**Background**

A national postal service moves cartons from conveyors to pallets by hand in its parcel hubs. It wants floor-standing six-axis robot arms, each supplied with a suction gripper, and will buy 120 a year under a framework tender. Its own fitters will maintain them. Floor plate, fence, drive cabinet and stop circuit belong to the cell.

**Goals**

- Carry 80 kg on the tool flange at any point of the reach, which is 2.3 m from the waist axis to the wrist centre.
- Turn waist, shoulder and elbow at 70°/s or more and the wrist joints at 120°/s or more. Full speed within 0.5 s, fully loaded at full reach.
- Waist travel of at least ±150°, elbow travel of at least 150°.
- Return to a taught point within ±0.2 mm.
- With the supplied gripper, lift the standard carton (flat top, 270 × 200 mm): 15 kg in slow, level lifts, 5 kg at full pace.
- Don't drop a carton at once if power or air fails.
- If control fails at full speed and load, waist, shoulder and elbow must still be brought to rest at the end of their travel.
- Know its position after four weeks without power.
- Let a fitter change any motor without taking a joint apart.

**Constraints**

- The cell's plate is 620 mm square and 32 mm thick, with eight M16 threads at (±183, ±244) and (±244, ±183) mm from the waist axis.
- Tool face to ISO 9409-1-100-6-M8.
- Supply: 380 V three-phase through the cabinet, and air at 6 bar in an 8 mm hose.
- Mass up to 800 kg, for the hubs' lifting gear.
- Indoor halls with cardboard dust, two shifts a day. Grease must not reach the parcels.
- A middle-priced machine: price counts beside service life.

# The design

**What 80 kg at 2.3 m asks of the joints**

1. *Lengths.* The shoulder stands 290 mm ahead of the waist axis. The upper arm is 960 mm, and the forearm 1,050 mm with a 185 mm offset. Reach is 290 + 960 + √(1,050² + 185²) = 2,316 mm.

2. *Worst hold.* With arm and wrist stretched out level, the flange is 2.27 m from the shoulder axis and 1.31 m from the elbow's. The payload gives 80 × 9.81 × 2.27 = 1,780 N m and 1,030 N m. The links add an estimated 2,500 and 700 N m, so the joints hold about 4,300 and 1,700 N m.

3. *Worst start.* Full speed in 0.4 s raises this to an estimated 8,500 N m at the shoulder and 2,800 at the elbow. The waist needs 5,300.

**Where the motors ride**

4. *The elbow's drive sits on the elbow.* The alternative is a servo at the shoulder with a parallel link. At 150° of travel the link comes within 15° of its dead points. On a 200 mm crank, 1,700 N m then puts 1,700 / (0.2 × sin 15°) = 33 kN into rods and pins. Servo and reducer on the elbow weigh 36 kg and cost the shoulder 36 × 9.81 × 0.96 = 340 N m, which it can spare.

5. *The three wrist servos sit behind the forearm.* Mounting the bend and turn servos at the wrist would save shafts. Their 15.7 kg would take 165 N m of the elbow's 250 N m reserve. The price of my choice is three concentric shafts and three pairs of spur gears.

**Six drives**

6. Every joint has a servo with brake and absolute encoder, and a cycloidal reducer whose own bearings carry the tilting load, helped at the bend by a ball bearing on the yoke's other side. The gears stand before the reducers, so their play is divided by 81 to 105.

   - *Waist and shoulder* use the same type of servo and of 193:1 reducer, which halves the spares. 32 N m × 193 × 0.8 = 4,940 N m; rated 4,900, peak 10,000. 78°/s needs 2,510 rpm.
   - *Elbow:* 15 N m at 164:1, rated 1,950, peak 4,000, 91°/s.
   - *Roll and bend* each hold about 240 N m, of which the payload gives 80 × 9.81 × 0.25 = 196. They are rated 400 and 412 N m, at 144 and 145°/s.
   - *Turn:* 167 N m, which holds 80 kg up to 0.21 m off its axis, at 195°/s.

**Iron up to the elbow, aluminium beyond**

7. Base, turntable and upper arm are ductile iron sand castings. At 120 a year patterns pay, and one casting replaces many welded joints. The upper arm is a hollow beam about 236 mm deep with 9 mm walls. Near the shoulder it sees 8,500 N m × 118 mm / 40 × 10⁶ mm⁴ = 25 MPa, so stiffness governs.

8. Elbow housing, neck and yoke are cast A356. Each kilogram in mid-forearm costs the shoulder about 15 N m. The housing unites the servo's ring, the gearbox and the forearm cone, so the seats are cut in one piece.

**Three shafts through one forearm**

9. The roll shaft is a tube. The 30 mm bend shaft runs in it, and the 12 mm turn shaft inside that. Between end bearings alone, the turn shaft would whirl near 2,000 rpm, and it runs at 2,630. Two needle bearings cut its longest span to 454 mm and lift the limit to about 7,000.

10. The pinions measure 94, 76 and 70 mm over the teeth, so all pass the servos' 95 mm pilot bores. A wrist servo comes out with its pinion while the motor plate stays.

**Stopping without control**

11. A fixed lug, 36 mm thick with a 70 mm buffer on each side, would stop the waist at about ±147°, short of the ±150° asked. Instead a dog under the turntable pushes a slider along a 40 mm rod into one of two buffers, and the waist keeps ±170°. Shoulder and elbow have a buffer each way. The ratings asked of the supplier are 1,600, 1,900 and 700 J, against an estimated 1,440, 1,800 and 560 J.

**Leads past a solid waist**

12. The waist servo stands on its axis and drives its reducer directly. A hollow reducer would pass the leads but need an offset servo and another gear stage. So the leads go round the pedestal in a circular energy chain of 125 mm bend radius, in a stainless trough.

13. A conduit follows the upper arm, with a free loop at the elbow that bends no tighter than R120. A servo's power, encoder and brake sockets differ in size, so their plugs can't be swapped on it. The encoders' backup cell has its own cover outside the connector box, away from the 380 V.

**Holding a carton**

14. Four 60 mm cups hold 4 × 95 = 380 N; with a factor of two that is 19 kg. Two rods square the carton under them. The valve is powered to release, and a non-return valve keeps the vacuum if air fails.

**Making**

- Sand cast, then milled: base, turntable, upper arm, elbow housing, neck, yoke. Joint faces carry 3 mm of stock.
- Milled 6061: motor plate, far cheek, wrist cover, gripper plate.
- Turned: drum parts, flanges, shafts, pins. Seal tracks are ground.
- Turned and hobbed 16MnCr5: nine spur gears, module 2.
- Laser-cut sheet, rolled or bent where needed: skirts, box, covers, trough.
- Bought: servos, reducers, bevel gears, bearings, seals, buffers, plugs, pneumatics.

**Assembly and service**

1. Fit slider, buffers and rod to the base. Lower the trough over the lugs, turn it home and lay the chain.
2. Bolt reducer and stop dog to the turntable, lower it, and screw it from below. Add skirts, box and waist servo.
3. Add the shoulder's buffers and reducer, upper arm, shoulder servo, then the elbow housing on its reducer.
4. Fit the roll joint, then the neck with its inner shafts, gears, motor plate and servos.
5. Build the wrist, close its gear train and fit the tool flange.
6. Lay in the harness, fill with grease, set the zeros, add the gripper.

Support the arm before removing a servo, because its brake leaves with it. Empty the flange, then sling from the parcel hub's lifting gear the upper arm for the shoulder's servo, the forearm for the elbow's, or the wrist for one of its own.

**Check against the brief**

- Payload: met by calculation with its centre at the flange: 4,300 of 4,900 N m at the shoulder, 1,700 of 1,950 at the elbow and 240 of 400 at roll and bend. Not shown with its centre 0.2 m ahead, which adds 160 N m to each: 4,460, 1,860 and 400 leave under a tenth, on estimated links. Before release the links' moments must be worked out from the model, and a larger drive chosen where the rating falls short.
- Reach: met, 2,316 mm.
- Speeds: met, 78°/s at the slowest main joint, 144°/s at the wrist.
- Full speed in 0.5 s: estimated at 0.4 s; to be tested.
- Travel: met, waist ±170°, elbow 170°. The shoulder's last 20° forward need a pedestal under the base.
- Repeatability: to be tested.
- Cartons: 19 kg slowly, met by calculation; about 6.5 kg at full pace, to be tested. The cups span 260 × 180 mm, so much smaller cartons won't seal. The 80 kg are the flange's rating, not this gripper's.
- Power or air failure: the grip outlasts a power cut. Without air it lasts until the board's pores leak; to be tested.
- Emergency stops: missed at the elbow, to be tested at waist and shoulder. In a full blow the elbow's aluminium stop comes close to its yield, and iron corners may yield a little. Inspect after any strike. Before release the aluminium stop must be made strong enough to take a full blow with the margin to yield that is usual for a casting. For that, the stresses under the buffer's 65 kN have to be worked out from the stop's horn through its gusset and brace into the housing, and the sections enlarged where they peak, clear of the upper arm. The model has the stop as it was before strengthening. The iron corners need the same sum, under 108 kN at the waist, 125 at the shoulder and 65 at the elbow, and larger radii or sections where they would yield. The shoulder's 1,800 of 1,900 J must be recalculated from the links' modelled masses, and a larger buffer fitted if it rises past the rating.
- Position after four weeks: to be tested.
- Motor change: met for all six. Each servo leaves with its gear through its pilot bore: 55 mm through 114 at waist and shoulder, 42 through 110 at the elbow, at most 94 through 95 at the wrist.
- Floor plate, supply: met; the foot is 550 mm square on the plate's 620, its eight M16 bolts match the plate's threads, the servos are for 380 V and the air inlet takes the 8 mm hose.
- Tool face: met, with holes, recess and rim. The rim is 125 mm across, as in the standard; at 120 a tool that centres on it would have 5 mm of play.
- Mass: 600 kg by comparison, nearer 690 adding up the links; under 800 either way, to be weighed.
- Grease and dust: every gear room is sealed; to be tested. The skirt ends 3 mm below the turntable, so dust reaches the chain. That stays open: the gap needs a brush or lip seal, which isn't in the model yet.
- Two-shift life: to be tested. The gripper's hose winds round the last joint, so programs that turn it far must be tried first.
- Price: not costed.

design.py (build123d, millimetres) builds the pieces and their assembly, and ends with product, the parts list, where each made piece names the folder of its shop programs. Its other words: bodies: what moves as one, the first standing still; joins: how the copies of a body hold; joints: a tree, each at 0 in the pose drawn; couples: gears, screws, belts and cables; cables: drawn only; order: each copy with the way it comes from, and how far; show: about six seconds of the product at work; stands: false if it is held, hung or bolted down; mounted: what a wall, door or bench holds; part_of: the larger machine; yearly: how many are made in a year; spec: the ratings, loads, sizes and flows of such a product; turn: leaves its place by turning; drives: what moves each axis; tools: tool points with their payload. Part 1 of 6:

FILE: design.py
"""Six-axis handling robot, 2.3 m reach, 80 kg payload, with a four-cup suction gripper."""

import math
from bisect import bisect
from collections import namedtuple
from functools import cache
from itertools import accumulate

from build123d import *


X, Y, Z = Vector(1, 0, 0), Vector(0, 1, 0), Vector(0, 0, 1)
SUBTRACT, INTERSECT = Mode.SUBTRACT, Mode.INTERSECT
UP, DOWN = (Align.CENTER, Align.CENTER, Align.MIN), (Align.CENTER, Align.CENTER, Align.MAX)


def frame(origin, z, x):
    return Location(Plane(origin=origin, x_dir=x, z_dir=z))


def polar(radius, angle):
    return radius * math.cos(math.radians(angle)), radius * math.sin(math.radians(angle))


class Bolts(namedtuple("Bolts", "n pcd m start", defaults=(0,))):
    """A bolt circle: count, diameter, thread, and the angle of the first hole."""

    @property
    def points(self):
        return [polar(self.pcd / 2, self.start + 360 * k / self.n) for k in range(self.n)]


# ---------------------------------------------------------------- shop standards
PITCH = {3: 0.5, 4: 0.7, 5: 0.8, 6: 1, 8: 1.25, 10: 1.5, 12: 1.75, 16: 2}
CLEARANCE = {3: 3.4, 4: 4.5, 5: 5.5, 6: 6.6, 8: 9, 10: 11, 12: 13.5, 16: 17.5}  # ISO 273 medium
COUNTERBORE = {4: 8, 5: 10, 6: 11, 8: 14, 10: 18, 12: 20, 16: 28}
TAP_DRILL = {3: 2.5, 4: 3.3, 5: 4.2, 6: 5, 8: 6.8, 10: 8.5, 12: 10.2, 16: 14}
DRILL_POINT, SUNK_HEAD = 140, 2.24  # the head of ISO 10642, in diameters
STOCK = 3  # on the machined faces of castings
DRAFT = 1.5
LEAD_IN, EDGE_BREAK = 0.5, 0.5
SEAL_CONE, LONG_LEAD, SHORT_LEAD = 30, 2, 1.5  # a bore that a seal is pushed into begins with a cone: its angle and its depths
FIT, WIDE_FIT = 0.04, 0.1  # come off a pilot or a keyed seat, and off the pilots of the roll drum and the gripper
SEAT = 0.01  # is added to a bearing's journal (k5); twice this comes off a bore that must grip its bearing (N7)
PLUG_M, PLUG_PITCH, PLUG_LENGTH, PORT_THREAD = 10, 1, 8, 12  # DIN 906 grease plug
PIN_D, PIN_SET, PIN_ROOM = 8, 9, 12  # a dowel that clocks a link: how deep it is pressed, and the hole that takes the rest
PIN_SLOT = 1  # a dowel beside a pilot or a first dowel enters a slot that points at it, so much longer than wide
PIN_DRILL = 7.8
Buffer = namedtuple("Buffer", "d length bore stroke joules kilonewtons m", defaults=(None,))  # of the end stops, with the thread of its screw
WAIST_BUFFER, SHOULDER_BUFFER, ELBOW_BUFFER = Buffer(75, 70, 41, 32, 1600, 108), Buffer(70, 70, 22, 32, 1900, 125, 10), Buffer(50, 50, 16, 22, 700, 65, 8)
BUFFER_FOOT, BUFFER_THREAD, OVERRUN = 8, 20, 1.5  # the last is the angle from the end of a range to its buffer
ZERO_NOTCH, AXIS_NOTCH_LENGTH = 6, 30  # a gauge blade enters two notches when their axis stands at zero
Notch = namedtuple("Notch", "place depth", defaults=(ZERO_NOTCH / 2,))
CLINCH_HOLE = 5.4  # for a self-clinching nut M4
Key = namedtuple("Key", "w h length t1 t2")  # DIN 6885 A
KEY = Key(4, 4, 12, 2.5, 1.8)
MITRE_KEY, SLEEVE_KEY = Key(8, 5, 16, 3.1, 2), Key(14, 6, 25, 4, 2.1)  # DIN 6885-3, the low form, for bought hubs of 28 and 45
Clip = namedtuple("Clip", "d t groove slot width")  # DIN 471 and DIN 472
CLIP_12, CLIP_15, CLIP_28 = Clip(12, 1, 11.5, 1.1, 1.8), Clip(15, 1, 14.3, 1.1, 2.2), Clip(28, 1.5, 26.6, 1.6, 3.2)
CLIP_30, CLIP_40 = Clip(30, 1.5, 28.6, 1.6, 3.5), Clip(40, 1.75, 37.5, 1.85, 4.4)
CLIP_45, CLIP_50 = Clip(45, 1.75, 42.5, 1.85, 4.7), Clip(50, 2, 47, 2.15, 5.1)
BORE_CLIP_32, BORE_CLIP_47, BORE_CLIP_68 = Clip(32, 1.2, 33.7, 1.3, 3.2), Clip(47, 1.75, 49.5, 1.85, 4.4), Clip(68, 2.5, 71, 2.65, 6.1)
SNAP_RING = Clip(28, 1.5, 27.2, 1.6, 2.3)  # type SW, without lugs
Ring = namedtuple("Ring", "bore d w")  # bearings and lip seals
B6801, B6002, B3906, B6909, B6910 = Ring(12, 21, 5), Ring(15, 32, 9), Ring(30, 47, 13), Ring(45, 68, 12), Ring(50, 72, 12)
B6003, B6907, B6813 = Ring(17, 35, 10), Ring(35, 55, 10), Ring(65, 85, 10)
NEEDLES, SHAFT_SEAL, WRIST_SEAL, ROLL_SEAL = Ring(30, 37, 20), Ring(52, 68, 8), Ring(55, 72, 8), Ring(120, 150, 12)
TUBE_SEAL, FLANGE_SEAL = Ring(30, 37, 4), Ring(30, 42, 7)  # on the bend shaft: behind the roll reducer, and at both ends of the dry neck
GEARBOX_SEAL, STEADY = Ring(52, 62, 8), Ring(12, 18, 16)  # the seal between the gearbox and the dry cone; the turn shaft's needle bearings
WAVE_SPRING, WAVE_SPRING_FREE, WAVE_T, WAVES = Ring(17, 20.5, 1.5), 2.3, 0.25, 3
# A turned piece: where it starts, its outside and inside as (diameter, end[, diameter at the start of a taper]), and grooves as (diameter, start, width).
Turned = namedtuple("Turned", "start outside inside grooves", defaults=((), ()))

# ---------------------------------------------------------------- links and pose
FLOOR_PLATE = 32  # the robot is bolted to a plate that belongs to its cell
SHOULDER_X, SHOULDER_Z = -290, 630
UPPER_ARM, ELBOW_OFFSET, FOREARM, WRIST = 960, 185, 1050, 250
ARM_RISE, FOREARM_DIP, TOOL_LEAN = 40, 11, 2
BEND_RANGE = 130  # each way from straight
ARM_RANGE, ELBOW_RANGE = (30, 230), (-15, 155)

# ---------------------------------------------------------------- servos, with the shaft along +z from the flange face and the sockets toward +x
Servo = namedtuple("Servo", "side corner body flange cap_d cap pilot bolts shaft shaft_length key sockets")
BIG_SERVO = Servo(180, 16, 270, 18, 102, 45, 114.3, Bolts(4, 200, 12, 45), 35, 65, Key(10, 8, 50, 5, 3.3), (172, 292, 228))
MID_SERVO = Servo(130, 32, 212, 14, 80, 38, 110, Bolts(4, 145, 8, 45), 22, 57, Key(6, 6, 32, 3.5, 2.8), (150, 231, 190))
SMALL_SERVO = Servo(110, 14, 165, 14, 78, 35, 95, Bolts(4, 130, 8, 45), 19, 55, Key(6, 6, 20, 3.5, 2.8), (77, 182, 120))
SERVO_SPIGOT, SERVO_SHOULDER, SERVO_CORD_AT, SOCKET_PAD, SOCKET_STUB = 5, 6, 3, 8, 10
CORD, CORD_GROOVE, FACE_GROOVE_DEPTH = 2, 2.7, 1.5  # O-rings
Plug = namedtuple("Plug", "thread nut bend reach")
MOTOR_PLUG, ENCODER_PLUG, BRAKE_PLUG = Plug(28, 36, 52, 46), Plug(25, 34, 52, 46), Plug(16, 22, 34, 32)  # none fits another's socket

# ---------------------------------------------------------------- cycloidal reducers, with the case flange on z = 0 and the output toward +z
Reducer = namedtuple("Reducer", "d pilot behind flange body output face case_bolts output_bolts pin")  # pin: the dowel's place on +x
MAIN_REDUCER = Reducer(325, 284, 50, 30, 77, 245, 87, Bolts(16, 304, 12, 11.25), Bolts(12, 195, 16, 15), 97.5)  # size 500
ELBOW_REDUCER = Reducer(238, 200, 35, 22, 60, 165, 69, Bolts(12, 220, 10, 15), Bolts(12, 130, 12, 15), 65)  # size 220
ROLL_REDUCER = Reducer(185, 150, 30, 20, 50, 124, 60, Bolts(12, 170, 6, 15), Bolts(8, 100, 8, 22.5), 50)  # hollow, size 40
BEND_REDUCER = Reducer(159, 130, 16, 14, 36, 104, 42, Bolts(12, 145, 6, 15), Bolts(10, 80, 10), 24)  # size 42
TURN_REDUCER = Reducer(140, 112, 20, 14, 30, 98, 36, Bolts(12, 126, 6, 15), Bolts(6, 80, 8, 15), 24)  # size 20
MAIN_RATIO, ELBOW_RATIO, ROLL_RATIO, BEND_RATIO, TURN_RATIO = 193, 164, 89, 105, 81
MAIN_MOTOR_GAP, ELBOW_MOTOR_GAP = 95, 65  # from the servo's flange to the reducer's
PILOT_ROOM, OUTPUT_PILOT, MOTOR_PAD, ELBOW_PAD = 3, 6, 7, 5

# ---------------------------------------------------------------- base, skirt and connector box
FOOT, FOOT_T, FOOT_CORNER, FOOT_SEAT = 550, 30, 32, 28
FOOT_BOLTS = [(sx * a, sy * b) for a, b in ((183, 244), (244, 183)) for sx in (-1, 1) for sy in (-1, 1)]
FOOT_PINS, FOOT_EYES = ([(sx * a, sy * a) for sx in (-1, 1) for sy in (-1, 1)] for a in (224, 246))
FOOT_PIN_D, FOOT_EYE_M = 12, 12  # the folded robot is slung from four swivel eyes of 1000 kg, which come out once it stands
WAIST_SEAT = 330
BASE_TOP, BASE_DECK = WAIST_SEAT - MAIN_REDUCER.face + OUTPUT_PILOT, 30
PEDESTAL_FOOT_R, PEDESTAL_TOP_R, PEDESTAL_WALL = 160, 146, 12
HUB_PORTS = Bolts(2, 90, PLUG_M)  # one is plugged, and the other drains the waist through a hose in the foot
DRAIN_M, DRAIN_PITCH, DRAIN_THREAD, DRAIN_Z = 16, 1.5, 12, 15
# The waist's dog takes a slider along a rod, into one of two buffers; so they have their stroke and the waist its whole range
STOP_ROD_AT, STOP_ROD_D, SLIDER_W, SLIDER_HALF, SLIDER_PLAY, TONGUE_T, TONGUE_H = (189, 211), 40, 50, 37, 1, 20, 55
STOP_GAP, STOP_LUG_T, STOP_LUG_Z = SLIDER_W / 2 + WAIST_BUFFER.length, 36, (160, BASE_TOP - 1)
STOP_LUG = [(STOP_ROD_AT[0] - SLIDER_HALF - SLIDER_PLAY, 38, 10), (138, 64, 10), (138, STOP_GAP, 12), (225, STOP_GAP, 3), (212, STOP_GAP + STOP_LUG_T, 3),
            (164, STOP_GAP + STOP_LUG_T, 4), (112, 158, 30), (30, 138)]  # half of its plan
DOG_R, DOG_ANGLE, DOG_FOOT, DOG_STEPS = (143, 171), 40, 20, ((7, 32), (4.5, 49))  # each step's half angle and height
DOG_PIN_D, DOG_PINS = 12, [polar(MAIN_REDUCER.case_bolts.pcd / 2, a) for a in (-22.5, 22.5)]
GAUGE_AT, GAUGE_BOSS, GAUGE_DEPTH = polar(168, 55), 10, 16  # a gauge pin drops through the turntable into the base at the waist's zero
CHAIN_R, CHAIN_W, CHAIN_H, CHAIN_WALL, CHAIN_BEND = 206, 56, 38, 3, 125  # the waist's energy chain
CHAIN_END, CHAIN_START, CHAIN_TURN = 42, 48, 148  # angles of its brackets, its first links and its bend
CHAIN_LUG, CHAIN_CUFF, CHAIN_THREAD, CHAIN_HOLES = 10, 28, 16, ((0, -12), (0, 12))
CHAIN_SCREWS = [polar(CHAIN_R + y, CHAIN_END) for _, y in CHAIN_HOLES]
TROUGH_PLAY, TROUGH_T = 3, 1.5  # the chain runs in a trough, between two walls
TROUGH_R = (CHAIN_R - CHAIN_W / 2 - TROUGH_PLAY, CHAIN_R + CHAIN_W / 2 + TROUGH_PLAY)
TRAY_R, TRAY_ANGLES, TRAY_T, TRAY_SCREW = (TROUGH_R[0] - TROUGH_T, TROUGH_R[1] + TROUGH_T), (36, 270), 3, polar(CHAIN_R, 262)
CHAIN_FLOOR = FOOT_T + TRAY_T
CHAIN_TOP = CHAIN_FLOOR + CHAIN_H + 2 * CHAIN_BEND
TROUGH_TOP, SHELF_TOP, SHELF_ANGLES = CHAIN_TOP - 6, CHAIN_TOP - CHAIN_H - 2, (-76, 44)
# Angles and heights of the walls' openings: at the rear for the stop and the leads, and four to reach the chain by
TROUGH_OPENINGS = [((TRAY_ANGLES[1] - 360, 62), (0, SHELF_TOP - 9)), *(((a, a + 38), (100, 255)) for a in range(72, 260, 50))]
RAMP_W, RAMP_ROOT, RAMP_LENGTH, RAMP_ANGLE = 52, 8, 28, 20  # at both ends of the shelf
SKIRT_R, SKIRT_T, SKIRT_FOOT, SKIRT_TOP, SKIRT_RING_TOP = 255, 2.5, 33, 297, 50
SKIRT_SCREW_ANGLES, SKIRT_SCREW_Z = [side * angle for side in (-1, 1) for angle in (45, 90, 135, 170)], 41
SKIRT_SEAM, SKIRT_WINDOW_ANGLE, SKIRT_WINDOW_TOP = 0.1, 26, 150  # the seam is an angle
BASE_EARTH_AT, EARTH_SPOT, SKIRT_EARTH_ANGLE, SKIRT_EARTH_Z = polar(205, -15), 20, 12, 190
BOX_BACK, BOX_HALF, BOX_Z, BOX_T, BOX_BEND = 413, 142, (35, 268), 2, 2
BOX_EAR_ANGLE, BOX_EAR, BOX_SCREW_Z, BOX_GAP = 37.5, 10, (56, 120, 184, 248), 0.5
BOX_FLOOR_END = 232  # the floor is cut short to clear the press brake
BOX_WINDOW, PANEL, PANEL_T, PANEL_Z = (206, 166), (246, 206), 3, 150
PANEL_SCREWS = [(u, v) for u in (-113, 0, 113) for v in (-93, 0, 93) if u or v]
Inlet = namedtuple("Inlet", "at thread nut length")
POWER_INLET, SIGNAL_INLET, AIR_INLET = Inlet((-52, -28), 48, 64, 92), Inlet((55, -26), 42, 56, 88), Inlet((-46, -88), 16, 22, 66)
AIR_NUT_ROOM = 30
PLATE_EARTHS, BOX_EARTH_AT, EARTH_WASHER = [(-75 + 30 * k, 55) for k in range(5)], (50, -80), Ring(6.4, 11, 0.7)
BOARD, BOARD_AT, BOARD_RISE = (100, 56, 1.6), (330, 130), 12  # outside the box's far wall
BATTERY_COVER, BATTERY_COVER_H, BATTERY_WALL, BATTERY_EAR = (-56, 56, -34, 50), 38, 3, 16
BATTERY_SCREWS = [(0, BATTERY_COVER[2] - BATTERY_EAR / 2), (0, BATTERY_COVER[3] + BATTERY_EAR / 2)]
BATTERY_LEAD_AT, BATTERY_LEAD_HOLE = (32, 38), 8
BOARD_HOLES = [(sx * 45, sy * 23) for sx in (-1, 1) for sy in (-1, 1)]
BOARD_PLUG, CELL_AT, CELL_PEGS = (32, 20), (-26, -9), ((2.75, 6), (49.25, -6))  # Keystone 2460 holder
ZERO_BLOCK, ZERO_BLOCK_X, ZERO_SCREWS = (22, 56, 72), 313, ((0, -16), (0, 16))
INDEX_T, INDEX_NOTCH, INDEX_SCREWS = 2, 10, ((0, -19), (0, 19))
STIFFENER_LEG, STIFFENER_T, STIFFENER_GAUGE = 40, 4, 22

# ---------------------------------------------------------------- turntable
DISC_R, DISC_FOOT, DISC_RIM, DISC_CROWN = 262, 300, 342, 374
WALL_X, WALL_R, WALL_T, WALL_LOW, WELL_FLOOR = 20, 190, 17, 430, WAIST_SEAT + MAIN_MOTOR_GAP - MOTOR_PAD
WALL_EDGE = [(-200, 780), (-74, 690, 300), (72, 452, 120), (140, WALL_LOW, 140)]
RING_R, RING_FRONT, RING_BACK, POCKET_R, SHOULDER_SEAT = 183, -130, 62, 151, 25
RING_RELIEF_R, RING_RELIEF_AT = 165, 40  # the ring is cored out behind the reducer's threads
WEB_T, WEB_EDGE = 20, [(-212, 338), (-335, 418, 200), (-425, 510)]
MAIN_PORTS = Bolts(2, 240, PLUG_M, 90)
LIFT_PAD_X, LIFT_PAD_Z, LIFT_PAD_Y, EYE_AT, EYE_TURN = (-330, -168), 840, 50, (-186, 25), 60
CHIMNEY_AT, CHIMNEY_R, CHIMNEY_TOP, CHIMNEY_CAP = (223, 46), 32, 450, 22
CABLE_HOLE_AT, CABLE_HOLE_D, LEDGE_TOP = (222, -20), 36, 424
GROMMET_LENGTH, GROMMET_HOLES = 16, [(12, (-4, -10)), (7, (-12, 2)), (5, (0, 12)), (12, (9, -4)), (7, (-2, 4)), (5, (8, 8))]
FRONT_WINDOW_AT, FRONT_WINDOW_D = (-40, 440), 44
RIM_PAD_ANGLES, RIM_PAD_TOP, RIM_PAD_HOLES = (-35, -11), 378, [polar(240, a) for a in (-23, -16)]
ZERO_LUG_X, ZERO_LUG_W, ZERO_NOTCH_LENGTH = 298, 60, 20
SHOULDER_STOP_X, SHOULDER_STOP_Y, SHOULDER_STOP_BOSS = (230, 160), 180, 41  # where on the upper arm the rear and the front buffer strike
STOP_RIB_ANGLE, STOP_RIB_T = 136, 28  # a rib ties the front buffer's boss through the round wall to the crown
STOP_RIB = [(146, WAIST_SEAT + 1), (256, WAIST_SEAT + 1), (284, 398), (166, WELL_FLOOR + 8), (128, WELL_FLOOR - 2)]
GLAND_M, GLAND_PITCH, GLAND_D, GLAND_H, CONDUIT_D = 40, 1.5, 50, 44, 38

# ---------------------------------------------------------------- upper arm: x along it, z across the robot
ARM_PARTING, ARM_WALL = 190, 9
ARM_ROWS = [(60, -120, 120, 108, 236, 5, ARM_PARTING), (220, -118, 118, 112, 240, 5, ARM_PARTING), (420, -115, 115, 132, 242, 5, ARM_PARTING),
            (620, -112, 112, 148, 242, 5, ARM_PARTING), (800, -108, 108, 152, 240, 5, ARM_PARTING), (930, -104, 104, 158, 236, 5, ARM_PARTING)]
ELBOW_SEAT = 115
Hub = namedtuple("Hub", "x r far_r near seat web far wall reducer")
SHOULDER_HUB = Hub(0, 160, 148, 72, SHOULDER_SEAT + MAIN_REDUCER.face, 28, 246, 12, MAIN_REDUCER)
ELBOW_HUB = Hub(UPPER_ARM, 128, 126, 152, ELBOW_SEAT + ELBOW_REDUCER.face, 24, 246, 14, ELBOW_REDUCER)
ARM_WINDOWS, ARM_WINDOW = (340, 680), (130, 60)
ARM_CLIP_X, CLIP_REACH, CLIP_RISE, COVER_T = (205, 450), 30, 23, 2
ARM_FLANK, FLANK_WALL, FLANK_PAD = 119, 22, 90  # the beam's flanks are thicker where the shoulder's buffers strike
ARM_LUG_ANGLE, ARM_LUG_FOOT = 50, 210  # two lugs at the elbow's hub, with radial faces, meet the elbow's buffers

# ---------------------------------------------------------------- forearm: stations count forward from the elbow along the roll axis
GEARBOX_REAR, GEARBOX_FRONT, GEARBOX_FLOOR, GEARBOX_HALF, GEARBOX_Z = 141, 213, 202, 125, (-127, 169)
CONE_ROOT_R, CONE_TIP_R, CONE_WALL = 120, 88, 10
CONE_FLANGE, CONE_FLANGE_R, CONE_COLLAR_R, CONE_PILOT = (560, 575), 111, 92, 164
DRUM_BOLTS = Bolts(20, 202, 6, 9)
POST_STATIONS, POST_W, POST_TOP, POST_SCREWS = (364, 410), 44, 155, (376, 398)
ELBOW_R, ELBOW_POCKET_R, ELBOW_BACK, ELBOW_WEB, RIB_T = 131, 103, 146, (52, 76), 18
WEB_TOP, WEB_FILLET, CORNER_BACK, CORNER_CUT = -57, 14, 4, 21
WEB_POCKET = [(-143, -87, 12), (-90, -87, 8), (-122, -132, 60), (-136, -180, 8), (-174, -133, 8), (-143, -133, 10)]
GUSSET_Y = (GEARBOX_HALF + 7, ELBOW_BACK + 1)  # beyond the motor plate and the turn servo
GUSSET = [(-210, -112, 6), (-116, -218), (0, -185), (120, -140), (94, -80, 80), (82, 4, 8), (0, 20, 150), (-118, 12, 50), (-156, 50, 10), (-210, 50, 10)]
ELBOW_PORTS, GEARBOX_PORT_STATION, GEARBOX_PORT_Z = Bolts(2, 146, PLUG_M, 90), 183, (-84, 124)
FLOOR_HOLES = Bolts(2, 112, PLUG_M, 90)  # the casting is clamped by these holes in the gearbox's floor, which are then plugged for good
GEARBOX_LIP, ROLL_BEARING = 20, 209
GEARBOX_SEAL_END = ROLL_BEARING + B6909.w + 5 + GEARBOX_SEAL.w
ELBOW_STOP_R, ELBOW_STOP_Y = (138, 190), (158, 210)  # the faces of the elbow's stops
ELBOW_STOP_ANGLES = [(ARM_RISE + 180 - FOREARM_DIP + end + side * (ARM_LUG_ANGLE + OVERRUN)) % 360 for end, side in zip(ELBOW_RANGE[::-1], (1, -1))]
HORN = [(126, ELBOW_BACK - 4), (198, ELBOW_BACK - 4), (ELBOW_STOP_R[1], ELBOW_STOP_Y[1] + 2, 3), (ELBOW_STOP_R[0], ELBOW_STOP_Y[1] + 2, 3),
        (ELBOW_STOP_R[0], 176, 40), (132, 150, 5), (126, ELBOW_BACK)]  # the section of the horn that carries both buffers
HORN_ROOT = [(-120, -70), (-64, -42, 60), (50, -42, 30), (100, -110), (0, -185)]
HORN_TOE, HORN_TOE_LENGTH = 5, 30  # each buffer's seat runs out into the gusset in a ramp, clear of the buffer's bulge
BRACE = [(-104, -31), (-204, -4, 10), (-204, 44, 10), (-160, 44, 10), (-122, 8, 56), (-20, 1)]
BRACE_TOP, BRACE_END = (-130, ELBOW_STOP_Y[1] + 2), (-204, 172)  # (x, y) of the ends of its sloping back
HATCH_Z, HATCH_T, HATCH_WINDOW = (-70, 110), 3, (24, 120)
HATCH_SCREWS = [(-s, z) for s in (156, 199) for z in (-57, 22, 101)]
PLATE_T, BEND_PAD, TURN_PAD = 13, 31, 62
PLATE_NOTCH_Y, PLATE_NOTCH_Z, PAD_SPLIT, BEND_PAD_TOP, TURN_PAD_TOP = (-4, 38), (-76, -40), 8, 20, 84
PLATE_SCREWS = [(-112, 158), (-40, 158), (40, 158), (112, 158), (112, 100)]
PAD_SCREWS = [(-113, -117), (-62, -117), (-16, -117)]
FAR_PAD_SCREWS = [(31, -69)]
PLATE_PINS = [(0, 158), (-88, -117)]  # the plate has a hole for the first and a slot for the second
PLATE_PIN_D, PLATE_PIN_DRILL = 6, 5.8
PLATE_RECESS = (24, 4)  # for the end of the turn shaft
MODULE, BACKLASH, GEAR_W = 2, 0.1, 14
# Spur pairs behind the shafts: teeth of pinion and wheel, the servo's angle from +y toward +z, the gears' rear face, the servo's flange.
Stage = namedtuple("Stage", "pinion wheel angle plane servo")
ROLL_STAGE = Stage(45, 63, 124, 185, GEARBOX_REAR - PLATE_T)
BEND_STAGE = Stage(36, 42, 220, 164, GEARBOX_REAR - PLATE_T - BEND_PAD)
TURN_STAGE = Stage(33, 37, 14, 144, GEARBOX_REAR - PLATE_T - TURN_PAD)
PINION_HUB, PINION_SEAT, END_WASHER = 35, 50, Ring(6.6, 25, 4)  # the seat is 1 longer than the servo's shaft, so the washer clamps it
ROLL_SEAT, DRUM_SEAM, CAP_FRONT, NECK_ROOT, DRUM_D = 640, 668, 726, 742, 220
CAP_BOLT_SEAT, VENT_AT = 698, 650
DRUM_PORT_ANGLES, DRUM_PORT_Z, DRUM_PIN = (36, 144), 20, polar(DRUM_BOLTS.pcd / 2, 90)
DRUM_CLIP_ANGLE, DRUM_CLIP_Z, HOSE_CLIP_THREAD = 18, 9, 9
BRACKET_T, BRACKET_BEND, BRACKET_SCREWS = 5, 5, ((-112, 44), (-82, 44), (-112, 74), (-82, 74))
BRACKET_LOW, BRACKET_HIGH, BRACKET_EAR, GLAND_AT, SWITCH_AT, SWITCH_M = 20, 152, 70, (73, 285), (-78, 164), 14
BRACKET_RIM, GLAND_SLOT, EJECTOR_BODY, EJECTOR_Z, EJECTOR_SCREWS = 31, 30, (60, 24, 20), 50, ((-18, 0), (18, 0))
STRIP, STRIP_START, VALVE_AT, VALVE_SCREWS = (185, 36, 6), 410, 252, (238, 266)

# ---------------------------------------------------------------- neck and wrist, from the wrist centre
NECK_LENGTH, NECK_FLANGE, NECK_FLANGE_R, NECK_COLLAR_R = FOREARM - NECK_ROOT, 35, 82, 63
NECK_ROOT_R, NECK_TIP_R, NECK_PILOT, NECK_BOLTS = 59, 47, 80, Bolts(12, 142, 8, 15)
HEAD_R, HEAD_NEAR, HEAD_DRUM_R, HEAD_FAR, BEND_SEAT, HEAD_NOSE, NOSE_D = 57, 50, 85, 94, 76, 72, 50
HEAD_SEAT, TRUNNION_NOSE, TRUNNION_BOLTS = 88, 48, Bolts(6, 68, 5, 30)
Mitre = namedtuple("Mitre", "module teeth face bore hub hub_end nose end key key_at screw_at")
BIG_MITRE = Mitre(2, 28, 10, 28, 40, 55, B6907.bore, 58, MITRE_KEY, 48, 39)
SMALL_MITRE = Mitre(1.5, 24, 7, 12, 24, 31, B6003.bore, 32, KEY, 24, 26)
SHAFT_BEARING, NECK_PIN = BIG_MITRE.end + SNAP_RING.t, (NECK_BOLTS.pcd / 2, 0)
NECK_SEAL_END = SHAFT_BEARING + B3906.w + 4 + FLANGE_SEAL.w  # the seal's bore is also the room of the circlip's lugs
HEAD_CONE_END, HEAD_PORT_ANGLES = 52, (140, 270)
CHEEK_TOP, CHEEK_FOOT, CHEEK_HALF, CHEEK_WAIST = 68, -177, 74, 68
CHEEK = [(CHEEK_HALF, CHEEK_TOP, 62), (-CHEEK_HALF, CHEEK_TOP, 62), (-CHEEK_WAIST, -62, 300), (-CHEEK_HALF, CHEEK_FOOT, 52), (CHEEK_HALF, CHEEK_FOOT, 52),
         (CHEEK_WAIST, -62, 300)]
YOKE_NEAR, YOKE_INNER, YOKE_FAR, YOKE_BRIDGE, YOKE_FLOOR, YOKE_BOSS_R, TURN_SEAT = 122, 64, 99, -105, 88, 69, 190
SEAL_SHOULDER = 2
TURN_PORT_Z, TRAIN_PORT_X, TRAIN_PORT_Y, TRAIN_PORT_Z = -148, 71, -106, -130
SCOOP_DEPTH, SCOOP_Y, SCOOP_R = 57, (-60, 70), 45  # room for the neck at the ends of the bend
CROSS_TEETH, IDLER_TEETH, CROSS_PLANE = 24, 44, 96
IDLER_Z = -MODULE * (CROSS_TEETH + IDLER_TEETH) / 2
LOWER_Z = 2 * IDLER_Z
CARTRIDGE_D, CARTRIDGE_FLANGE, CARTRIDGE_BOLTS, IDLER_PIN_D, IDLER_PIN_DEPTH, IDLER_THREAD = 42, 60, Bolts(3, 51, 4, 30), 12, 8, 18
WRIST_COVER_T, GASKET_T, GASKET_SQUEEZE, COVER_EDGE = 12, 1, 0.15, 4
COVER_SCREWS = [(s * x, z) for s in (-1, 1) for x, z in ((54, 33), (59, -58), (52, -148))]
FAR_CHEEK_T, CHEEK_SCREW_SEAT, CHEEK_WASHER, CHEEK_CLIP_Z = 36, 12, Ring(10.5, 20, 2), -75
CHEEK_SCREWS, CHEEK_PINS = [(s * x, z) for s in (-1, 1) for x, z in ((50, -117), (42, -153))], [(-56, -136), (56, -136)]
TOOL_D, TOOL_RECESS, TOOL_BOLTS, TOOL_PIN = 125, 63, Bolts(6, 100, 8), polar(50, 30)  # rim, holes and recess of ISO 9409-1-100-6-M8

# ---------------------------------------------------------------- gripper
GRIPPER, GRIPPER_CORNER = (232, 216, 16), 8
STEMS, STEM_M, STEM_PITCH, STEM_DROP, CUP_D = [(sx * 100, sy * 60) for sx in (-1, 1) for sy in (-1, 1)], 14, 1.5, 116, 60
MANIFOLD, MANIFOLD_X, MANIFOLD_SCREWS, MANIFOLD_OUTLETS = (18, 84, 18), -82, (-36, 36), (-24, -8, 8, 24)
GRIPPER_CLIP_AT = (-95, -88)  # takes the pull of the hose off its port
GUIDE_D, GUIDE_Y, GUIDE_REACH, GUIDE_DROP, GUIDE_BEND, GUIDE_THREAD, GUIDE_NUT_ROOM = 10, (-90, 90), 24, 150, 15, 14, 7

# ---------------------------------------------------------------- turned pieces
CAP_PILOT = ROLL_REDUCER.d + 1
ROLL_OUTPUT = ROLL_SEAT + ROLL_REDUCER.face
SHAFT_SEAL_SEAT, DRUM_WALL_END, DRUM_ROOM = 2, 6, 144  # the wall that keeps the roll reducer's grease out of the cone
ROLL_HOUSING = Turned(-7, [(CONE_PILOT - WIDE_FIT, 0), (DRUM_D, DRUM_SEAM - CONE_FLANGE[1] - 0.5)],
                      [(SHAFT_SEAL.d, SHAFT_SEAL_SEAT), (SHAFT_SEAL.bore + 6, DRUM_WALL_END),
                       (DRUM_ROOM, ROLL_SEAT - CONE_FLANGE[1] - ROLL_REDUCER.behind - PILOT_ROOM),
                       (ROLL_REDUCER.pilot, ROLL_SEAT - CONE_FLANGE[1] - LONG_LEAD - LEAD_IN),
                       (ROLL_REDUCER.pilot + LONG_LEAD, ROLL_SEAT - CONE_FLANGE[1], ROLL_REDUCER.pilot), (CAP_PILOT, DRUM_SEAM - CONE_FLANGE[1] - 0.5)])
CAP_LENGTH = CAP_FRONT - DRUM_SEAM
ROLL_CAP = Turned(ROLL_SEAT + ROLL_REDUCER.flange - DRUM_SEAM, [(CAP_PILOT - WIDE_FIT, 0), (DRUM_D, 3), (206, CAP_LENGTH - 5, DRUM_D), (196, CAP_LENGTH, 206)],
                  [(ROLL_REDUCER.pilot + 2, 30), (136, CAP_LENGTH - ROLL_SEAL.w - 1), (ROLL_SEAL.d, CAP_LENGTH)])
ROLL_HOLLOW = 50
ROLL_TRACK, ROLL_FLANGE_FACE = 28, NECK_ROOT - ROLL_OUTPUT
ROLL_FLANGE_END = ROLL_FLANGE_FACE + 6
# Each seal's track is ground, and begins with a cone of 15 to 20 degrees, as DIN 3760 asks
ROLL_FLANGE = Turned(-4, [(ROLL_HOLLOW - FIT, 0), (ROLL_SEAL.bore, 7.5, 114.5), (ROLL_SEAL.bore, ROLL_TRACK), (176, ROLL_FLANGE_FACE),
                          (NECK_PILOT - FIT, ROLL_FLANGE_END)],
                     [(38, ROLL_FLANGE_END - FLANGE_SEAL.w - 1), (FLANGE_SEAL.d, ROLL_FLANGE_END)])
SHAFT_TAIL, ROLL_PLUG_IN, SLEEVE_FLOAT = 4, 40, 2
ROLL_SHAFT_START, BEND_SHAFT_START, TURN_SHAFT_START = (stage.plane - SHAFT_TAIL for stage in (ROLL_STAGE, BEND_STAGE, TURN_STAGE))
ROLL_INPUT_START = ROLL_SEAT - ROLL_REDUCER.behind - 15
ROLL_SHAFT_LENGTH = ROLL_INPUT_START + ROLL_PLUG_IN - ROLL_SHAFT_START
NEEDLES_AT = 20
ROLL_SHOULDER, ROLL_SHAFT_D = ROLL_BEARING + B6909.w - ROLL_SHAFT_START, SHAFT_SEAL.bore - WIDE_FIT
# The bearing at its rear locates the roll shaft both ways, between shoulders and circlips; its nose floats in the reducer's input.
ROLL_SHAFT = Turned(0, [(B6909.bore - FIT, ROLL_SHOULDER - B6909.w), (B6909.bore + SEAT, ROLL_SHOULDER), (ROLL_SHAFT_D, ROLL_SHOULDER + 5.5, 48),
                        (ROLL_SHAFT_D, ROLL_SHAFT_LENGTH - ROLL_PLUG_IN - 2), (B6909.bore - FIT, ROLL_SHAFT_LENGTH)],
                    [(NEEDLES.d - 2 * SEAT, NEEDLES_AT + NEEDLES.w), (34, ROLL_SHAFT_LENGTH - TUBE_SEAL.w - 1), (TUBE_SEAL.d, ROLL_SHAFT_LENGTH)],
                    [(CLIP_45.groove, SHAFT_TAIL - CLIP_45.slot, CLIP_45.slot)])
BEND_SHAFT_LENGTH, BEND_SHAFT_BORE = FOREARM - SMALL_MITRE.end - BEND_SHAFT_START, 17
BEND_CONE, BEND_JOURNAL_END = (21, 25), FOREARM - SHAFT_BEARING - BEND_SHAFT_START  # a cone of 15 degrees leads it into its three seals
STEADY_DEPTH, STEADY_WAY = 194, 18.2  # from each end to a needle bearing, and the bore that it passes
# A ring on each side of its bearing locates the bend shaft, and a ring on each side its wheel.
BEND_SHAFT = Turned(0, [(BIG_MITRE.bore - FIT, BEND_CONE[0]), (B3906.bore, BEND_CONE[1], BIG_MITRE.bore - FIT), (B3906.bore, BEND_JOURNAL_END),
                        (BIG_MITRE.bore - FIT, BEND_SHAFT_LENGTH)],
                    [(B6801.d, B6801.w + WAVE_SPRING.w), (BEND_SHAFT_BORE, BEND_SHAFT_LENGTH - B6801.w), (B6801.d, BEND_SHAFT_LENGTH)],
                    [(CLIP_28.groove, SHAFT_TAIL - CLIP_28.slot, CLIP_28.slot), (SNAP_RING.groove, SHAFT_TAIL + GEAR_W, SNAP_RING.slot),
                     (CLIP_30.groove, BEND_JOURNAL_END - B3906.w - CLIP_30.slot, CLIP_30.slot), (SNAP_RING.groove, BEND_JOURNAL_END, SNAP_RING.slot)])
SHAFT_TIP, MITRE_CLIP = 16, 14.2  # from the apex of a mitre pair to the end of a cross shaft, and to the turn shaft's circlip
# Two needle bearings steady the turn shaft: its longest span, 454, would whirl above 7000 rpm, and it runs at 2630.
# Gears and ball bearings lie between a circlip at each end, and a wave spring takes up their play.
TURN_CLIP = FOREARM - MITRE_CLIP - TURN_SHAFT_START
TURN_JOURNALS = (BEND_SHAFT_START - TURN_SHAFT_START, FOREARM - SMALL_MITRE.end - B6801.w - TURN_SHAFT_START)
TURN_SHAFT = Turned(0, [(SMALL_MITRE.bore - FIT, TURN_JOURNALS[0]), (B6801.bore + SEAT, TURN_JOURNALS[0] + B6801.w), (STEADY.bore, TURN_JOURNALS[1]),
                        (B6801.bore + SEAT, TURN_JOURNALS[1] + B6801.w), (SMALL_MITRE.bore - FIT, TURN_CLIP + 2.2)],
                    (), [(CLIP_12.groove, z, CLIP_12.slot) for z in (SHAFT_TAIL - CLIP_12.slot, TURN_CLIP)])
CROSS_BEARINGS, CARTRIDGE_NOSE = (36, 74), 33  # from the apex
CROSS_CLIP = CROSS_BEARINGS[1] + B6002.w
CROSS_SHAFT = Turned(SHAFT_TIP, [(SMALL_MITRE.bore - FIT, SMALL_MITRE.end), (B6002.bore + SEAT, CROSS_BEARINGS[0] + B6002.w), (19, CROSS_BEARINGS[1]),
                                 (B6002.bore + SEAT, CROSS_PLANE), (SMALL_MITRE.bore - FIT, CROSS_PLANE + GEAR_W + SHAFT_TAIL)],
                     (), [(CLIP_12.groove, CROSS_PLANE + GEAR_W, CLIP_12.slot)])
TRUNNION_FLANGE, SUPPORT_BEARING, TRUNNION_END, CARTRIDGE_END = 10, 76, 94, YOKE_FLOOR + 4
TRUNNION = Turned(CARTRIDGE_NOSE, [(TRUNNION_NOSE - FIT, HEAD_NEAR), (84, HEAD_NEAR + TRUNNION_FLANGE), (WRIST_SEAL.bore, SUPPORT_BEARING - 3),
                                   (WRIST_SEAL.bore - 2, SUPPORT_BEARING, WRIST_SEAL.bore), (B6910.bore + SEAT, TRUNNION_END)],
                  [(28, CROSS_BEARINGS[0]), (B6002.d, TRUNNION_END)],
                  [(BORE_CLIP_32.groove, CROSS_CLIP, BORE_CLIP_32.slot), (CLIP_50.groove, SUPPORT_BEARING + B6910.w, CLIP_50.slot)])
CARTRIDGE = Turned(CARTRIDGE_NOSE, [(CARTRIDGE_D - FIT, YOKE_FLOOR), (CARTRIDGE_FLANGE, CARTRIDGE_END)], [(28, CROSS_BEARINGS[0]), (B6002.d, CARTRIDGE_END)],
                   TRUNNION.grooves[:1])
IDLER_LIP = 3
IDLER_BEARING = CROSS_PLANE + IDLER_LIP - YOKE_FLOOR
IDLER_PIN = Turned(1 - IDLER_PIN_DEPTH, [(IDLER_PIN_D - FIT, 0), (19, IDLER_BEARING), (B6002.bore, IDLER_BEARING + B6002.w + SHAFT_TAIL)], (),
                   [(CLIP_15.groove, IDLER_BEARING + B6002.w, CLIP_15.slot)])
TOOL_LENGTH = WRIST - TURN_SEAT - TURN_REDUCER.face
TOOL_FLANGE = Turned(-3, [(TOOL_D, TOOL_LENGTH)], [(TURN_REDUCER.output, 0), (30, TOOL_LENGTH - 6), (TOOL_RECESS, TOOL_LENGTH)])

# Spur gears: teeth, the blank, where the teeth begin, and the key.
Gear = namedtuple("Gear", "teeth blank face key", defaults=(None,))


def tip_diameter(teeth):
    return MODULE * (teeth + 2)


def pinion(stage):
    """A screw in the end of the servo's shaft clamps it against the shaft's shoulder."""
    face = stage.plane - stage.servo - SERVO_SHOULDER
    seat = [(SMALL_SERVO.shaft, PINION_SEAT), (END_WASHER.d + 2, face + GEAR_W)]
    blank = Turned(0, [(PINION_HUB, face), (tip_diameter(stage.pinion), face + GEAR_W)], seat)
    return Gear(stage.pinion, blank, face, SMALL_SERVO.key)


def wheel(teeth, bore, *hub):
    return Gear(teeth, Turned(0, [(tip_diameter(teeth), GEAR_W), *hub], [(bore, hub[0][1] if hub else GEAR_W)]), 0, KEY)


ROLL_PINION, BEND_PINION, TURN_PINION = pinion(ROLL_STAGE), pinion(BEND_STAGE), pinion(TURN_STAGE)
ROLL_HUB, ROLL_SPACER_W = 53, ROLL_BEARING - GEARBOX_FLOOR
ROLL_WHEEL = wheel(ROLL_STAGE.wheel, B6909.bore, (ROLL_HUB, GEARBOX_FLOOR - ROLL_STAGE.plane))
ROLL_SPACER = Turned(0, [(ROLL_HUB, ROLL_SPACER_W)], [(B6909.bore, ROLL_SPACER_W)])
BEND_WHEEL = wheel(BEND_STAGE.wheel, BIG_MITRE.bore)
TURN_WHEEL = wheel(TURN_STAGE.wheel, SMALL_MITRE.bore, (SMALL_MITRE.nose, BEND_SHAFT_START - TURN_STAGE.plane))
CROSS_WHEEL = wheel(CROSS_TEETH, SMALL_MITRE.bore)
IDLER = Gear(IDLER_TEETH, Turned(0, [(tip_diameter(IDLER_TEETH), GEAR_W), (46, GEAR_W + 3)], [(28, IDLER_LIP), (B6002.d - 2 * SEAT, GEAR_W + 3)],
                                 [(BORE_CLIP_32.groove, IDLER_LIP + B6002.w, BORE_CLIP_32.slot)]), 0)
# Keyways of the shafts: the middle of each, the seat's diameter and the key.
WHEEL_KEY = SHAFT_TAIL + GEAR_W / 2
ROLL_KEYS = [(WHEEL_KEY, B6909.bore, KEY), (ROLL_SHAFT_LENGTH - 21, B6909.bore, SLEEVE_KEY)]
BEND_KEYS = [(WHEEL_KEY, BIG_MITRE.bore, KEY), (FOREARM - BIG_MITRE.key_at - BEND_SHAFT_START, BIG_MITRE.bore, MITRE_KEY)]
TURN_KEYS = [(z, SMALL_MITRE.bore, KEY) for z in (WHEEL_KEY, FOREARM - SMALL_MITRE.key_at - TURN_SHAFT_START)]
NOSE_KEY = (SMALL_MITRE.key_at, SMALL_MITRE.bore, KEY)
CROSS_KEYS = [NOSE_KEY, (CROSS_PLANE + GEAR_W / 2, SMALL_MITRE.bore, KEY)]


# ================================================================ sketches and cutters that many pieces use
def outline(*corners):
    """A polygon in XY; a corner (x, y, r) is rounded."""
    points = [c[:2] for c in corners]
    if sum(a[0] * b[1] - a[1] * b[0] for a, b in zip(points, points[1:] + points[:1])) < 0:
        points.reverse()
    with BuildSketch() as sketch:
        Polygon(*points, align=None)
        for x, y, r in (c for c in corners if len(c) > 2):
            fillet(sketch.vertices().sort_by_distance((x, y, 0))[0], r)
    return sketch.sketch


def oblong(x0, x1, y0, y1, r=0):
    return outline(*[(x, y, r) if r else (x, y) for x, y in ((x0, y0), (x1, y0), (x1, y1), (x0, y1))])


def sector(radii, angles):
    """A part of a ring about the origin."""
    with BuildSketch() as sketch:
        with BuildLine():
            for r in radii:
                CenterArc((0, 0), r, angles[0], angles[1] - angles[0])
            for angle in angles:
                Line(*[polar(r, angle) for r in radii])
        make_face()
    return sketch.sketch


def side_view(y):
    """The plane of (x, z) at y; it faces -y."""
    return Plane.XZ.offset(-y)


def spun(*corners):
    """A solid of revolution about z from its half section (r, z)."""
    with BuildPart() as solid:
        revolve(Plane.XZ * outline(*corners), Axis.Z)
    return solid.part


def contour(start, steps, sense):
    """(r, z) along the outside (sense 1) or the inside (-1) of a turned piece, with a lead-in on each standing edge."""
    points, z, last = [], start, None
    for d, end, *taper in steps:
        r = (taper[0] if taper else d) / 2
        rise = LEAD_IN * 4 if last is None else sense * (r - last)
        lead = min(LEAD_IN, 0.6 * abs(rise)) if abs(rise) > 0.1 else 0
        if rise > 0.1:
            points += [(r - sense * lead, z), (r, z + lead)]
        elif rise < -0.1:
            points[-1:] = [(last, z - lead), (last - sense * lead, z), (r, z)]
        elif rise > 0:
            points.append((r, z + LEAD_IN))
        elif rise:
            points[-1:] = [(last, z - LEAD_IN), (r, z)]
        points.append((d / 2, end))
        z, last = end, d / 2
    return points[:-1] + [(last, z - LEAD_IN), (last - sense * LEAD_IN, z)]


def diameter_at(steps, z):
    return next(step[0] for step in steps if step[1] > z)


def is_inside(piece, groove):
    return groove[0] < diameter_at(piece.outside, groove[1]) - 4


def turned(piece):
    """The half section of a turned piece, ready to revolve about z."""
    outside = contour(piece.start, piece.outside, 1)
    inside = contour(piece.start, piece.inside, -1) if piece.inside else [(0, piece.start), (0, outside[-1][1])]
    with BuildSketch() as section:
        add(outline(*outside, *inside[::-1]))
        for groove in piece.grooves:
            d, z, width = groove
            add(oblong(d / 2, d / 2 + (-2 if is_inside(piece, groove) else 2), z, z + width), mode=SUBTRACT)
    return Plane.XZ * section.sketch


def cut(cutter, place=Location(), points=((0, 0),)):
    """Takes the cutter away at each point of a face whose z looks out of the piece."""
    with Locations(*[place * Pos(*p) for p in points]):
        add(cutter, mode=SUBTRACT)


def drilled_depth(m, depth):
    return depth + 3 * PITCH[m]


@cache
def tapped(m, depth):
    """A blind thread, with the tap drill's run-out and point."""
    r, floor = TAP_DRILL[m] / 2, drilled_depth(m, depth)
    return spun((0, 0), (m / 2, 0), (m / 2, -depth), (r, -depth), (r, -floor), (0, -floor - r / math.tan(math.radians(DRILL_POINT / 2))))


@cache
def hole(d, depth, above=0):
    return spun((0, above), (d / 2, above), (d / 2, -depth), (0, -depth))


def pointing(face, pin, at=(0, 0)):
    """The place of a dowel on a face, with x toward the axis or toward another dowel."""
    return face * frame(pin, Z, Vector(at) - Vector(pin))


@cache
def pin_slot(d, depth):
    """Fits a dowel across y, and leaves it room along x."""
    with BuildPart() as slot:
        with BuildSketch():
            SlotOverall(d + PIN_SLOT, d)
        extrude(amount=-depth)
    return slot.part


@cache
def sunk(m, seat, depth):
    """A counterbored clearance hole."""
    big, small = COUNTERBORE[m] / 2, CLEARANCE[m] / 2
    return spun((0, 0), (big, 0), (big, -seat), (small, -seat), (small, -depth), (0, -depth))


@cache
def bore(d, depth, above=0):
    """A seat with a lead-in."""
    mouth = [(d / 2 + LEAD_IN, above)] if above else []
    return spun((0, above), *mouth, (d / 2 + LEAD_IN, 0), (d / 2, -LEAD_IN), (d / 2, -depth), (0, -depth))


@cache
def seal_bore(d, depth, lead):
    """A seat whose mouth is a cone, wider than the seal that is pushed into it."""
    return spun((0, 0), (d / 2 + lead * math.tan(math.radians(SEAL_CONE)), 0), (d / 2, -lead), (d / 2, -depth), (0, -depth))


def grease_port(place, depth):
    """A plug's thread, drilled on into a gear room."""
    cut(hole(PLUG_M, PORT_THREAD, 2), place)
    cut(hole(PLUG_M - PLUG_PITCH, depth), place)

def zero_notch(notch):
    with BuildSketch(mode=Mode.PRIVATE) as slot:
        SlotOverall(AXIS_NOTCH_LENGTH, ZERO_NOTCH)
    extrude(notch.place * slot.sketch, -notch.depth, mode=SUBTRACT)


def key_place(z, d, key=KEY):
    """The floor of a keyway on the +x side of a shaft along z."""
    return frame((d / 2 - key.t1, 0, z), X, Z)


def keyway(key=KEY):
    with BuildPart() as slot:
        with BuildSketch():
            SlotOverall(key.length, key.w)
        extrude(amount=key.h)
    return slot.part


def hub_keyway(d, key):
    return oblong(0, d / 2 + key.t2, -key.w / 2, key.w / 2)


def flank(module, teeth, radii, backlash):
    """(radius, half angle of the tooth in degrees) on an involute of 20 degrees."""
    pressure = math.radians(20)
    base = module * teeth / 2 * math.cos(pressure)
    half = (math.pi / 2 - backlash / module) / teeth + math.tan(pressure) - pressure
    return [(r, math.degrees(half - math.tan(a := math.acos(min(base / r, 1))) + a)) for r in radii]


def tooth_gap(teeth):
    """A gap of a spur gear, on +x."""
    pitch, step = MODULE * teeth / 2, 180 / teeth
    root, tip = pitch - 1.25 * MODULE, pitch + MODULE + 0.2
    foot = max(root, pitch * math.cos(math.radians(20)))
    side = flank(MODULE, teeth, [foot + (tip - foot) * f for f in (0, 0.15, 0.5, 1)], BACKLASH)
    with BuildSketch() as gap:
        with BuildLine():
            for sense in (-1, 1):
                points = [polar(r, sense * (step - a)) for r, a in side]
                Spline(*points)
                if foot > root:
                    Line(polar(root, sense * (step - side[0][1])), points[0])
            Line(*[polar(root, sense * (step - side[0][1])) for sense in (-1, 1)])
            Line(*[polar(tip, sense * (step - side[-1][1])) for sense in (-1, 1)])
        make_face()
    return gap.sketch


def beam_section(x, y0, y1, z0, z1, n, mid):
    """A full, rounded section across x; both halves lean in from the parting at mid."""
    y, half, edges = (y0 + y1) / 2, (y1 - y0) / 2, []
    for high in (z1 - mid, z0 - mid):
        lean = math.tan(math.radians(DRAFT)) * abs(high)
        turns = [k * math.pi / 400 for k in range(401)]
        rise = [abs(math.sin(t)) ** (2 / n) if 0 < k < 400 else 0 for k, t in enumerate(turns)]
        fine = [Vector(x, y + (half - lean * r) * math.copysign(abs(math.cos(t)) ** (2 / n), math.cos(t)), mid + high * r) for t, r in zip(turns, rise)]
        run = [0, *accumulate((b - a).length for a, b in zip(fine, fine[1:]))]
        spots = [(bisect(run, s := run[-1] * k / 12) - 1, s) for k in range(1, 12)]
        points = [fine[0], *(fine[i] + (fine[i + 1] - fine[i]) * ((s - run[i]) / (run[i + 1] - run[i])) for i, s in spots), fine[-1]]
        ways = [Vector(0, -lean, way * high).normalized() * (run[-1] / 12) for way in (1, -1)]
        edges.append(Edge.make_spline(points, ways, parameters=list(range(13)), scale=False))
    return Wire(edges)


def beam(wall=0):
    """The upper arm's beam, or the room inside it."""
    return Solid.make_loft([beam_section(x, y0 + wall, y1 - wall, z0 + wall, z1 - wall, n, mid) for x, y0, y1, z0, z1, n, mid in ARM_ROWS])


def drafted(height):
    return height * math.tan(math.radians(DRAFT))


def blend(part, radius, where):
    """Rounds the edges whose middle meets the condition."""
    fillet([e for e in part.edges() if where(e.position_at(0.5), e)], radius)


def break_edges(part, where):
    """Chamfers the edges whose middle meets the condition."""
    chamfer([e for e in part.edges() if where(e.position_at(0.5), e)], EDGE_BREAK)


# ================================================================ base
BASE_UNDER = frame((0, 0, 0), -Z, X)
BASE_DECK_UNDER = BASE_TOP - OUTPUT_PILOT - BASE_DECK
BASE_EARTH, WAIST_PIN = Pos(*BASE_EARTH_AT, FOOT_SEAT), Pos(MAIN_REDUCER.pin, 0, BASE_TOP - OUTPUT_PILOT)
WAIST_STOP, STOP_SPAN = frame((STOP_ROD_AT[0], 0, STOP_ROD_AT[1]), -Y, X), STOP_GAP + STOP_LUG_T
STOP_ROD = Turned(-STOP_SPAN - 6, [(STOP_ROD_D - WIDE_FIT, STOP_SPAN + 6)], (), [(CLIP_40.groove, z, CLIP_40.slot) for z in (-STOP_SPAN - CLIP_40.slot, STOP_SPAN)])
DRAIN, DRAIN_DEPTH = frame((0, FOOT / 2, DRAIN_Z), Y, X), FOOT / 2 - PEDESTAL_FOOT_R + PEDESTAL_WALL + 3


@cache
def base_casting():
    top, ring_in = BASE_TOP + STOCK, SKIRT_R - 13
    with BuildPart() as casting:
        extrude(Plane.XY.offset(-STOCK) * oblong(-FOOT / 2, FOOT / 2, -FOOT / 2, FOOT / 2, FOOT_CORNER), FOOT_T + STOCK, taper=DRAFT)
        fillet(casting.edges().group_by(Axis.Z)[-1], 4)
        # the pedestal, and the ring that carries the skirt
        add(spun((0, 10), (SKIRT_R + 2, 10), (SKIRT_R + 1, SKIRT_RING_TOP), (ring_in + 1, SKIRT_RING_TOP, 3), (ring_in, FOOT_T - 6, 5),
                 (PEDESTAL_FOOT_R, FOOT_T - 6, 14),
                 (PEDESTAL_TOP_R, top, 3), (72, top), (66, top - 13, 5), (0, top - 13)))
        blend(casting, 2.5, lambda p, e: abs(p.Z - FOOT_T) < 0.1 and ring_in - 1 < math.hypot(p.X, p.Y) < SKIRT_R + 3)
        with BuildSketch(Plane.XY.offset(STOP_LUG_Z[0])):  # the lugs of the waist's stop
            add(outline(*STOP_LUG, *[(x, -y, *r) for x, y, *r in reversed(STOP_LUG)]))
            Circle(PEDESTAL_TOP_R - PEDESTAL_WALL / 2, mode=SUBTRACT)
        extrude(amount=STOP_LUG_Z[1] - STOP_LUG_Z[0])
        add(spun((0, -STOCK), (PEDESTAL_FOOT_R - PEDESTAL_WALL, -STOCK), (PEDESTAL_TOP_R - PEDESTAL_WALL, BASE_DECK_UNDER - STOCK, 12),
                 (76, BASE_DECK_UNDER - STOCK),
                 (64, BASE_DECK_UNDER + 8, 8), (0, BASE_DECK_UNDER + 8)), mode=SUBTRACT)
    return casting.part


def make_base():
    bolts = MAIN_REDUCER.output_bolts
    with BuildPart() as base:
        add(base_casting())
        cut(hole(2 * FOOT, 10))
        cut(hole(2 * FOOT, 10), Pos(0, 0, BASE_TOP + 10))
        break_edges(base, lambda p, e: p.Z < 0.1 or p.Z > BASE_TOP - 0.1 and e.radius > MAIN_REDUCER.output / 2)
        cut(bore(MAIN_REDUCER.output, OUTPUT_PILOT), Pos(0, 0, BASE_TOP))
        cut(sunk(bolts.m, STOCK + 1, 60), BASE_UNDER * Pos(0, 0, STOCK + 1 - BASE_DECK_UNDER), bolts.points)
        cut(hole(PLUG_M, 50), Pos(0, 0, BASE_TOP), HUB_PORTS.points)
        cut(sunk(16, 4, 40), Pos(0, 0, FOOT_SEAT + 4), FOOT_BOLTS)
        cut(hole(FOOT_PIN_D, 40), Pos(0, 0, FOOT_T + 1), FOOT_PINS)
        cut(hole(FOOT_EYE_M, 40), Pos(0, 0, FOOT_T + 1), FOOT_EYES)
        cut(hole(6, FOOT_T), Pos(0, 0, FOOT_T), [*CHAIN_SCREWS, TRAY_SCREW])
        cut(hole(EARTH_SPOT, 0, 4), BASE_EARTH)
        cut(tapped(6, 12), BASE_EARTH)
        cut(hole(STOP_ROD_D, STOP_SPAN, STOP_SPAN), WAIST_STOP)
        cut(hole(PIN_D, GAUGE_DEPTH), Pos(*GAUGE_AT, STOP_LUG_Z[1]))
        cut(pin_slot(PIN_D, PIN_ROOM), WAIST_PIN)
        cut(hole(DRAIN_M, DRAIN_THREAD + 2), DRAIN)
        cut(hole(DRAIN_M - DRAIN_PITCH, DRAIN_DEPTH), DRAIN)
        revolve(Plane.XZ * oblong(SKIRT_R - SKIRT_T - 0.1, SKIRT_R + 5, SKIRT_FOOT, SKIRT_RING_TOP + 5), Axis.Z, mode=SUBTRACT)
        for angle in SKIRT_SCREW_ANGLES:
            cut(hole(5, 22), radial(SKIRT_R, angle, SKIRT_SCREW_Z))
    return base.part


def radial(radius, angle, z):
    """A place on a drum, with z pointing outward."""
    return frame((*polar(radius, angle), z), Vector(*polar(1, angle)), Z)


DOG_TURN, DOG_SCREWS = Rot(0, 0, 180), [MAIN_REDUCER.case_bolts.points[k] for k in range(-2, 2)]  # it stands opposite the slider
DOG_SLOTS = [pointing(Pos(0, 0, DOG_FOOT), pin) for pin in DOG_PINS]
DOG_CASE_HOLES = [MAIN_REDUCER.case_bolts.points[MAIN_REDUCER.case_bolts.n // 2 + k] for k in range(-2, 2)]


def dog_levels():
    """The outline and the height of the stop dog's foot and of each step."""
    return [(sector(DOG_R, (-half, half)), high) for half, high in ((DOG_ANGLE, DOG_FOOT), *DOG_STEPS)]


def make_stop_dog():
    """Hangs under the waist reducer's flange on four screws, and meets the slider's tongue; two hardened dowels take the blow.
    Their slots are radial: both bear, and the dog shifts on its screws to suit their distance."""
    levels = dog_levels()
    with BuildPart() as dog:
        for shape, high in levels:
            extrude(shape, high, dir=Z)
        cut(hole(CLEARANCE[MAIN_REDUCER.case_bolts.m], DOG_FOOT), Pos(0, 0, DOG_FOOT), DOG_SCREWS)
        for place in DOG_SLOTS:
            cut(pin_slot(DOG_PIN_D, DOG_FOOT), place)
    return dog.part


def slider_levels():
    """The outline and the width of the slider's hub, and of the hub with the tongue."""
    half = SLIDER_HALF
    return [(outline((-half, -half, 3), (half - 4, -half, 30), (half - 4, top, 30), (-half, top, 1)), wide) for top, wide in ((half, SLIDER_W), (TONGUE_H, TONGUE_T))]


def make_stop_slider():
    """Its flat back runs along the pedestal and keeps the tongue upright."""
    levels = slider_levels()
    with BuildPart() as slider:
        for shape, wide in levels:
            extrude(shape, wide / 2, both=True)
        cut(hole(STOP_ROD_D, SLIDER_W, SLIDER_W))
    return slider.part


def make_stop_rod():
    with BuildPart() as rod:
        revolve(turned(STOP_ROD), Axis.Z)
    return rod.part


def make_chain_tray():
    """The energy chain lays itself down on this."""
    with BuildPart() as tray:
        extrude(sector(TRAY_R, TRAY_ANGLES), TRAY_T, dir=Z)
        cut(hole(CLEARANCE[6], TRAY_T), Pos(0, 0, TRAY_T), [*CHAIN_SCREWS, TRAY_SCREW])
    return tray.part


def trough_wall(radius):
    """Rolled, and welded on the tray; it guides both runs of the energy chain."""
    with BuildPart() as wall:
        revolve(Plane.XZ * oblong(radius, radius + TROUGH_T, CHAIN_FLOOR, TROUGH_TOP), Axis.Z)
        for (start, end), heights in TROUGH_OPENINGS:
            revolve(Plane.XZ.rotated((0, 0, start)) * oblong(radius - 5, radius + 5, *heights), Axis.Z, end - start, mode=SUBTRACT)
    return wall.part


def make_inner_chain_guide():
    return trough_wall(TRAY_R[0])


def make_outer_chain_guide():
    return trough_wall(TROUGH_R[1])


SHELF_ENDS = [Rot(0, 0, angle) * Pos(CHAIN_R, 0) * Rot(0, 0, turn) for angle, turn in zip(SHELF_ANGLES, (-90, 90))]


def make_chain_shelf():
    """Welded between the guides, where the chain's bend never comes; it carries the upper run over the stop."""
    t, (run, drop), (out, up) = TRAY_T, polar(RAMP_LENGTH, -RAMP_ANGLE), polar(TRAY_T, 90 - RAMP_ANGLE)
    ramp = outline((0, 0), (RAMP_ROOT, 0, t), (RAMP_ROOT + run, drop), (RAMP_ROOT + run + out, drop + up),
                   (RAMP_ROOT + t * math.tan(math.radians(RAMP_ANGLE / 2)), t, 2 * t), (0, t))
    with BuildPart() as shelf:
        extrude(sector(TROUGH_R, SHELF_ANGLES), t, dir=Z)
        for end in SHELF_ENDS:
            extrude(end * (Plane.XZ * ramp), RAMP_W / 2, both=True)
    return shelf.part
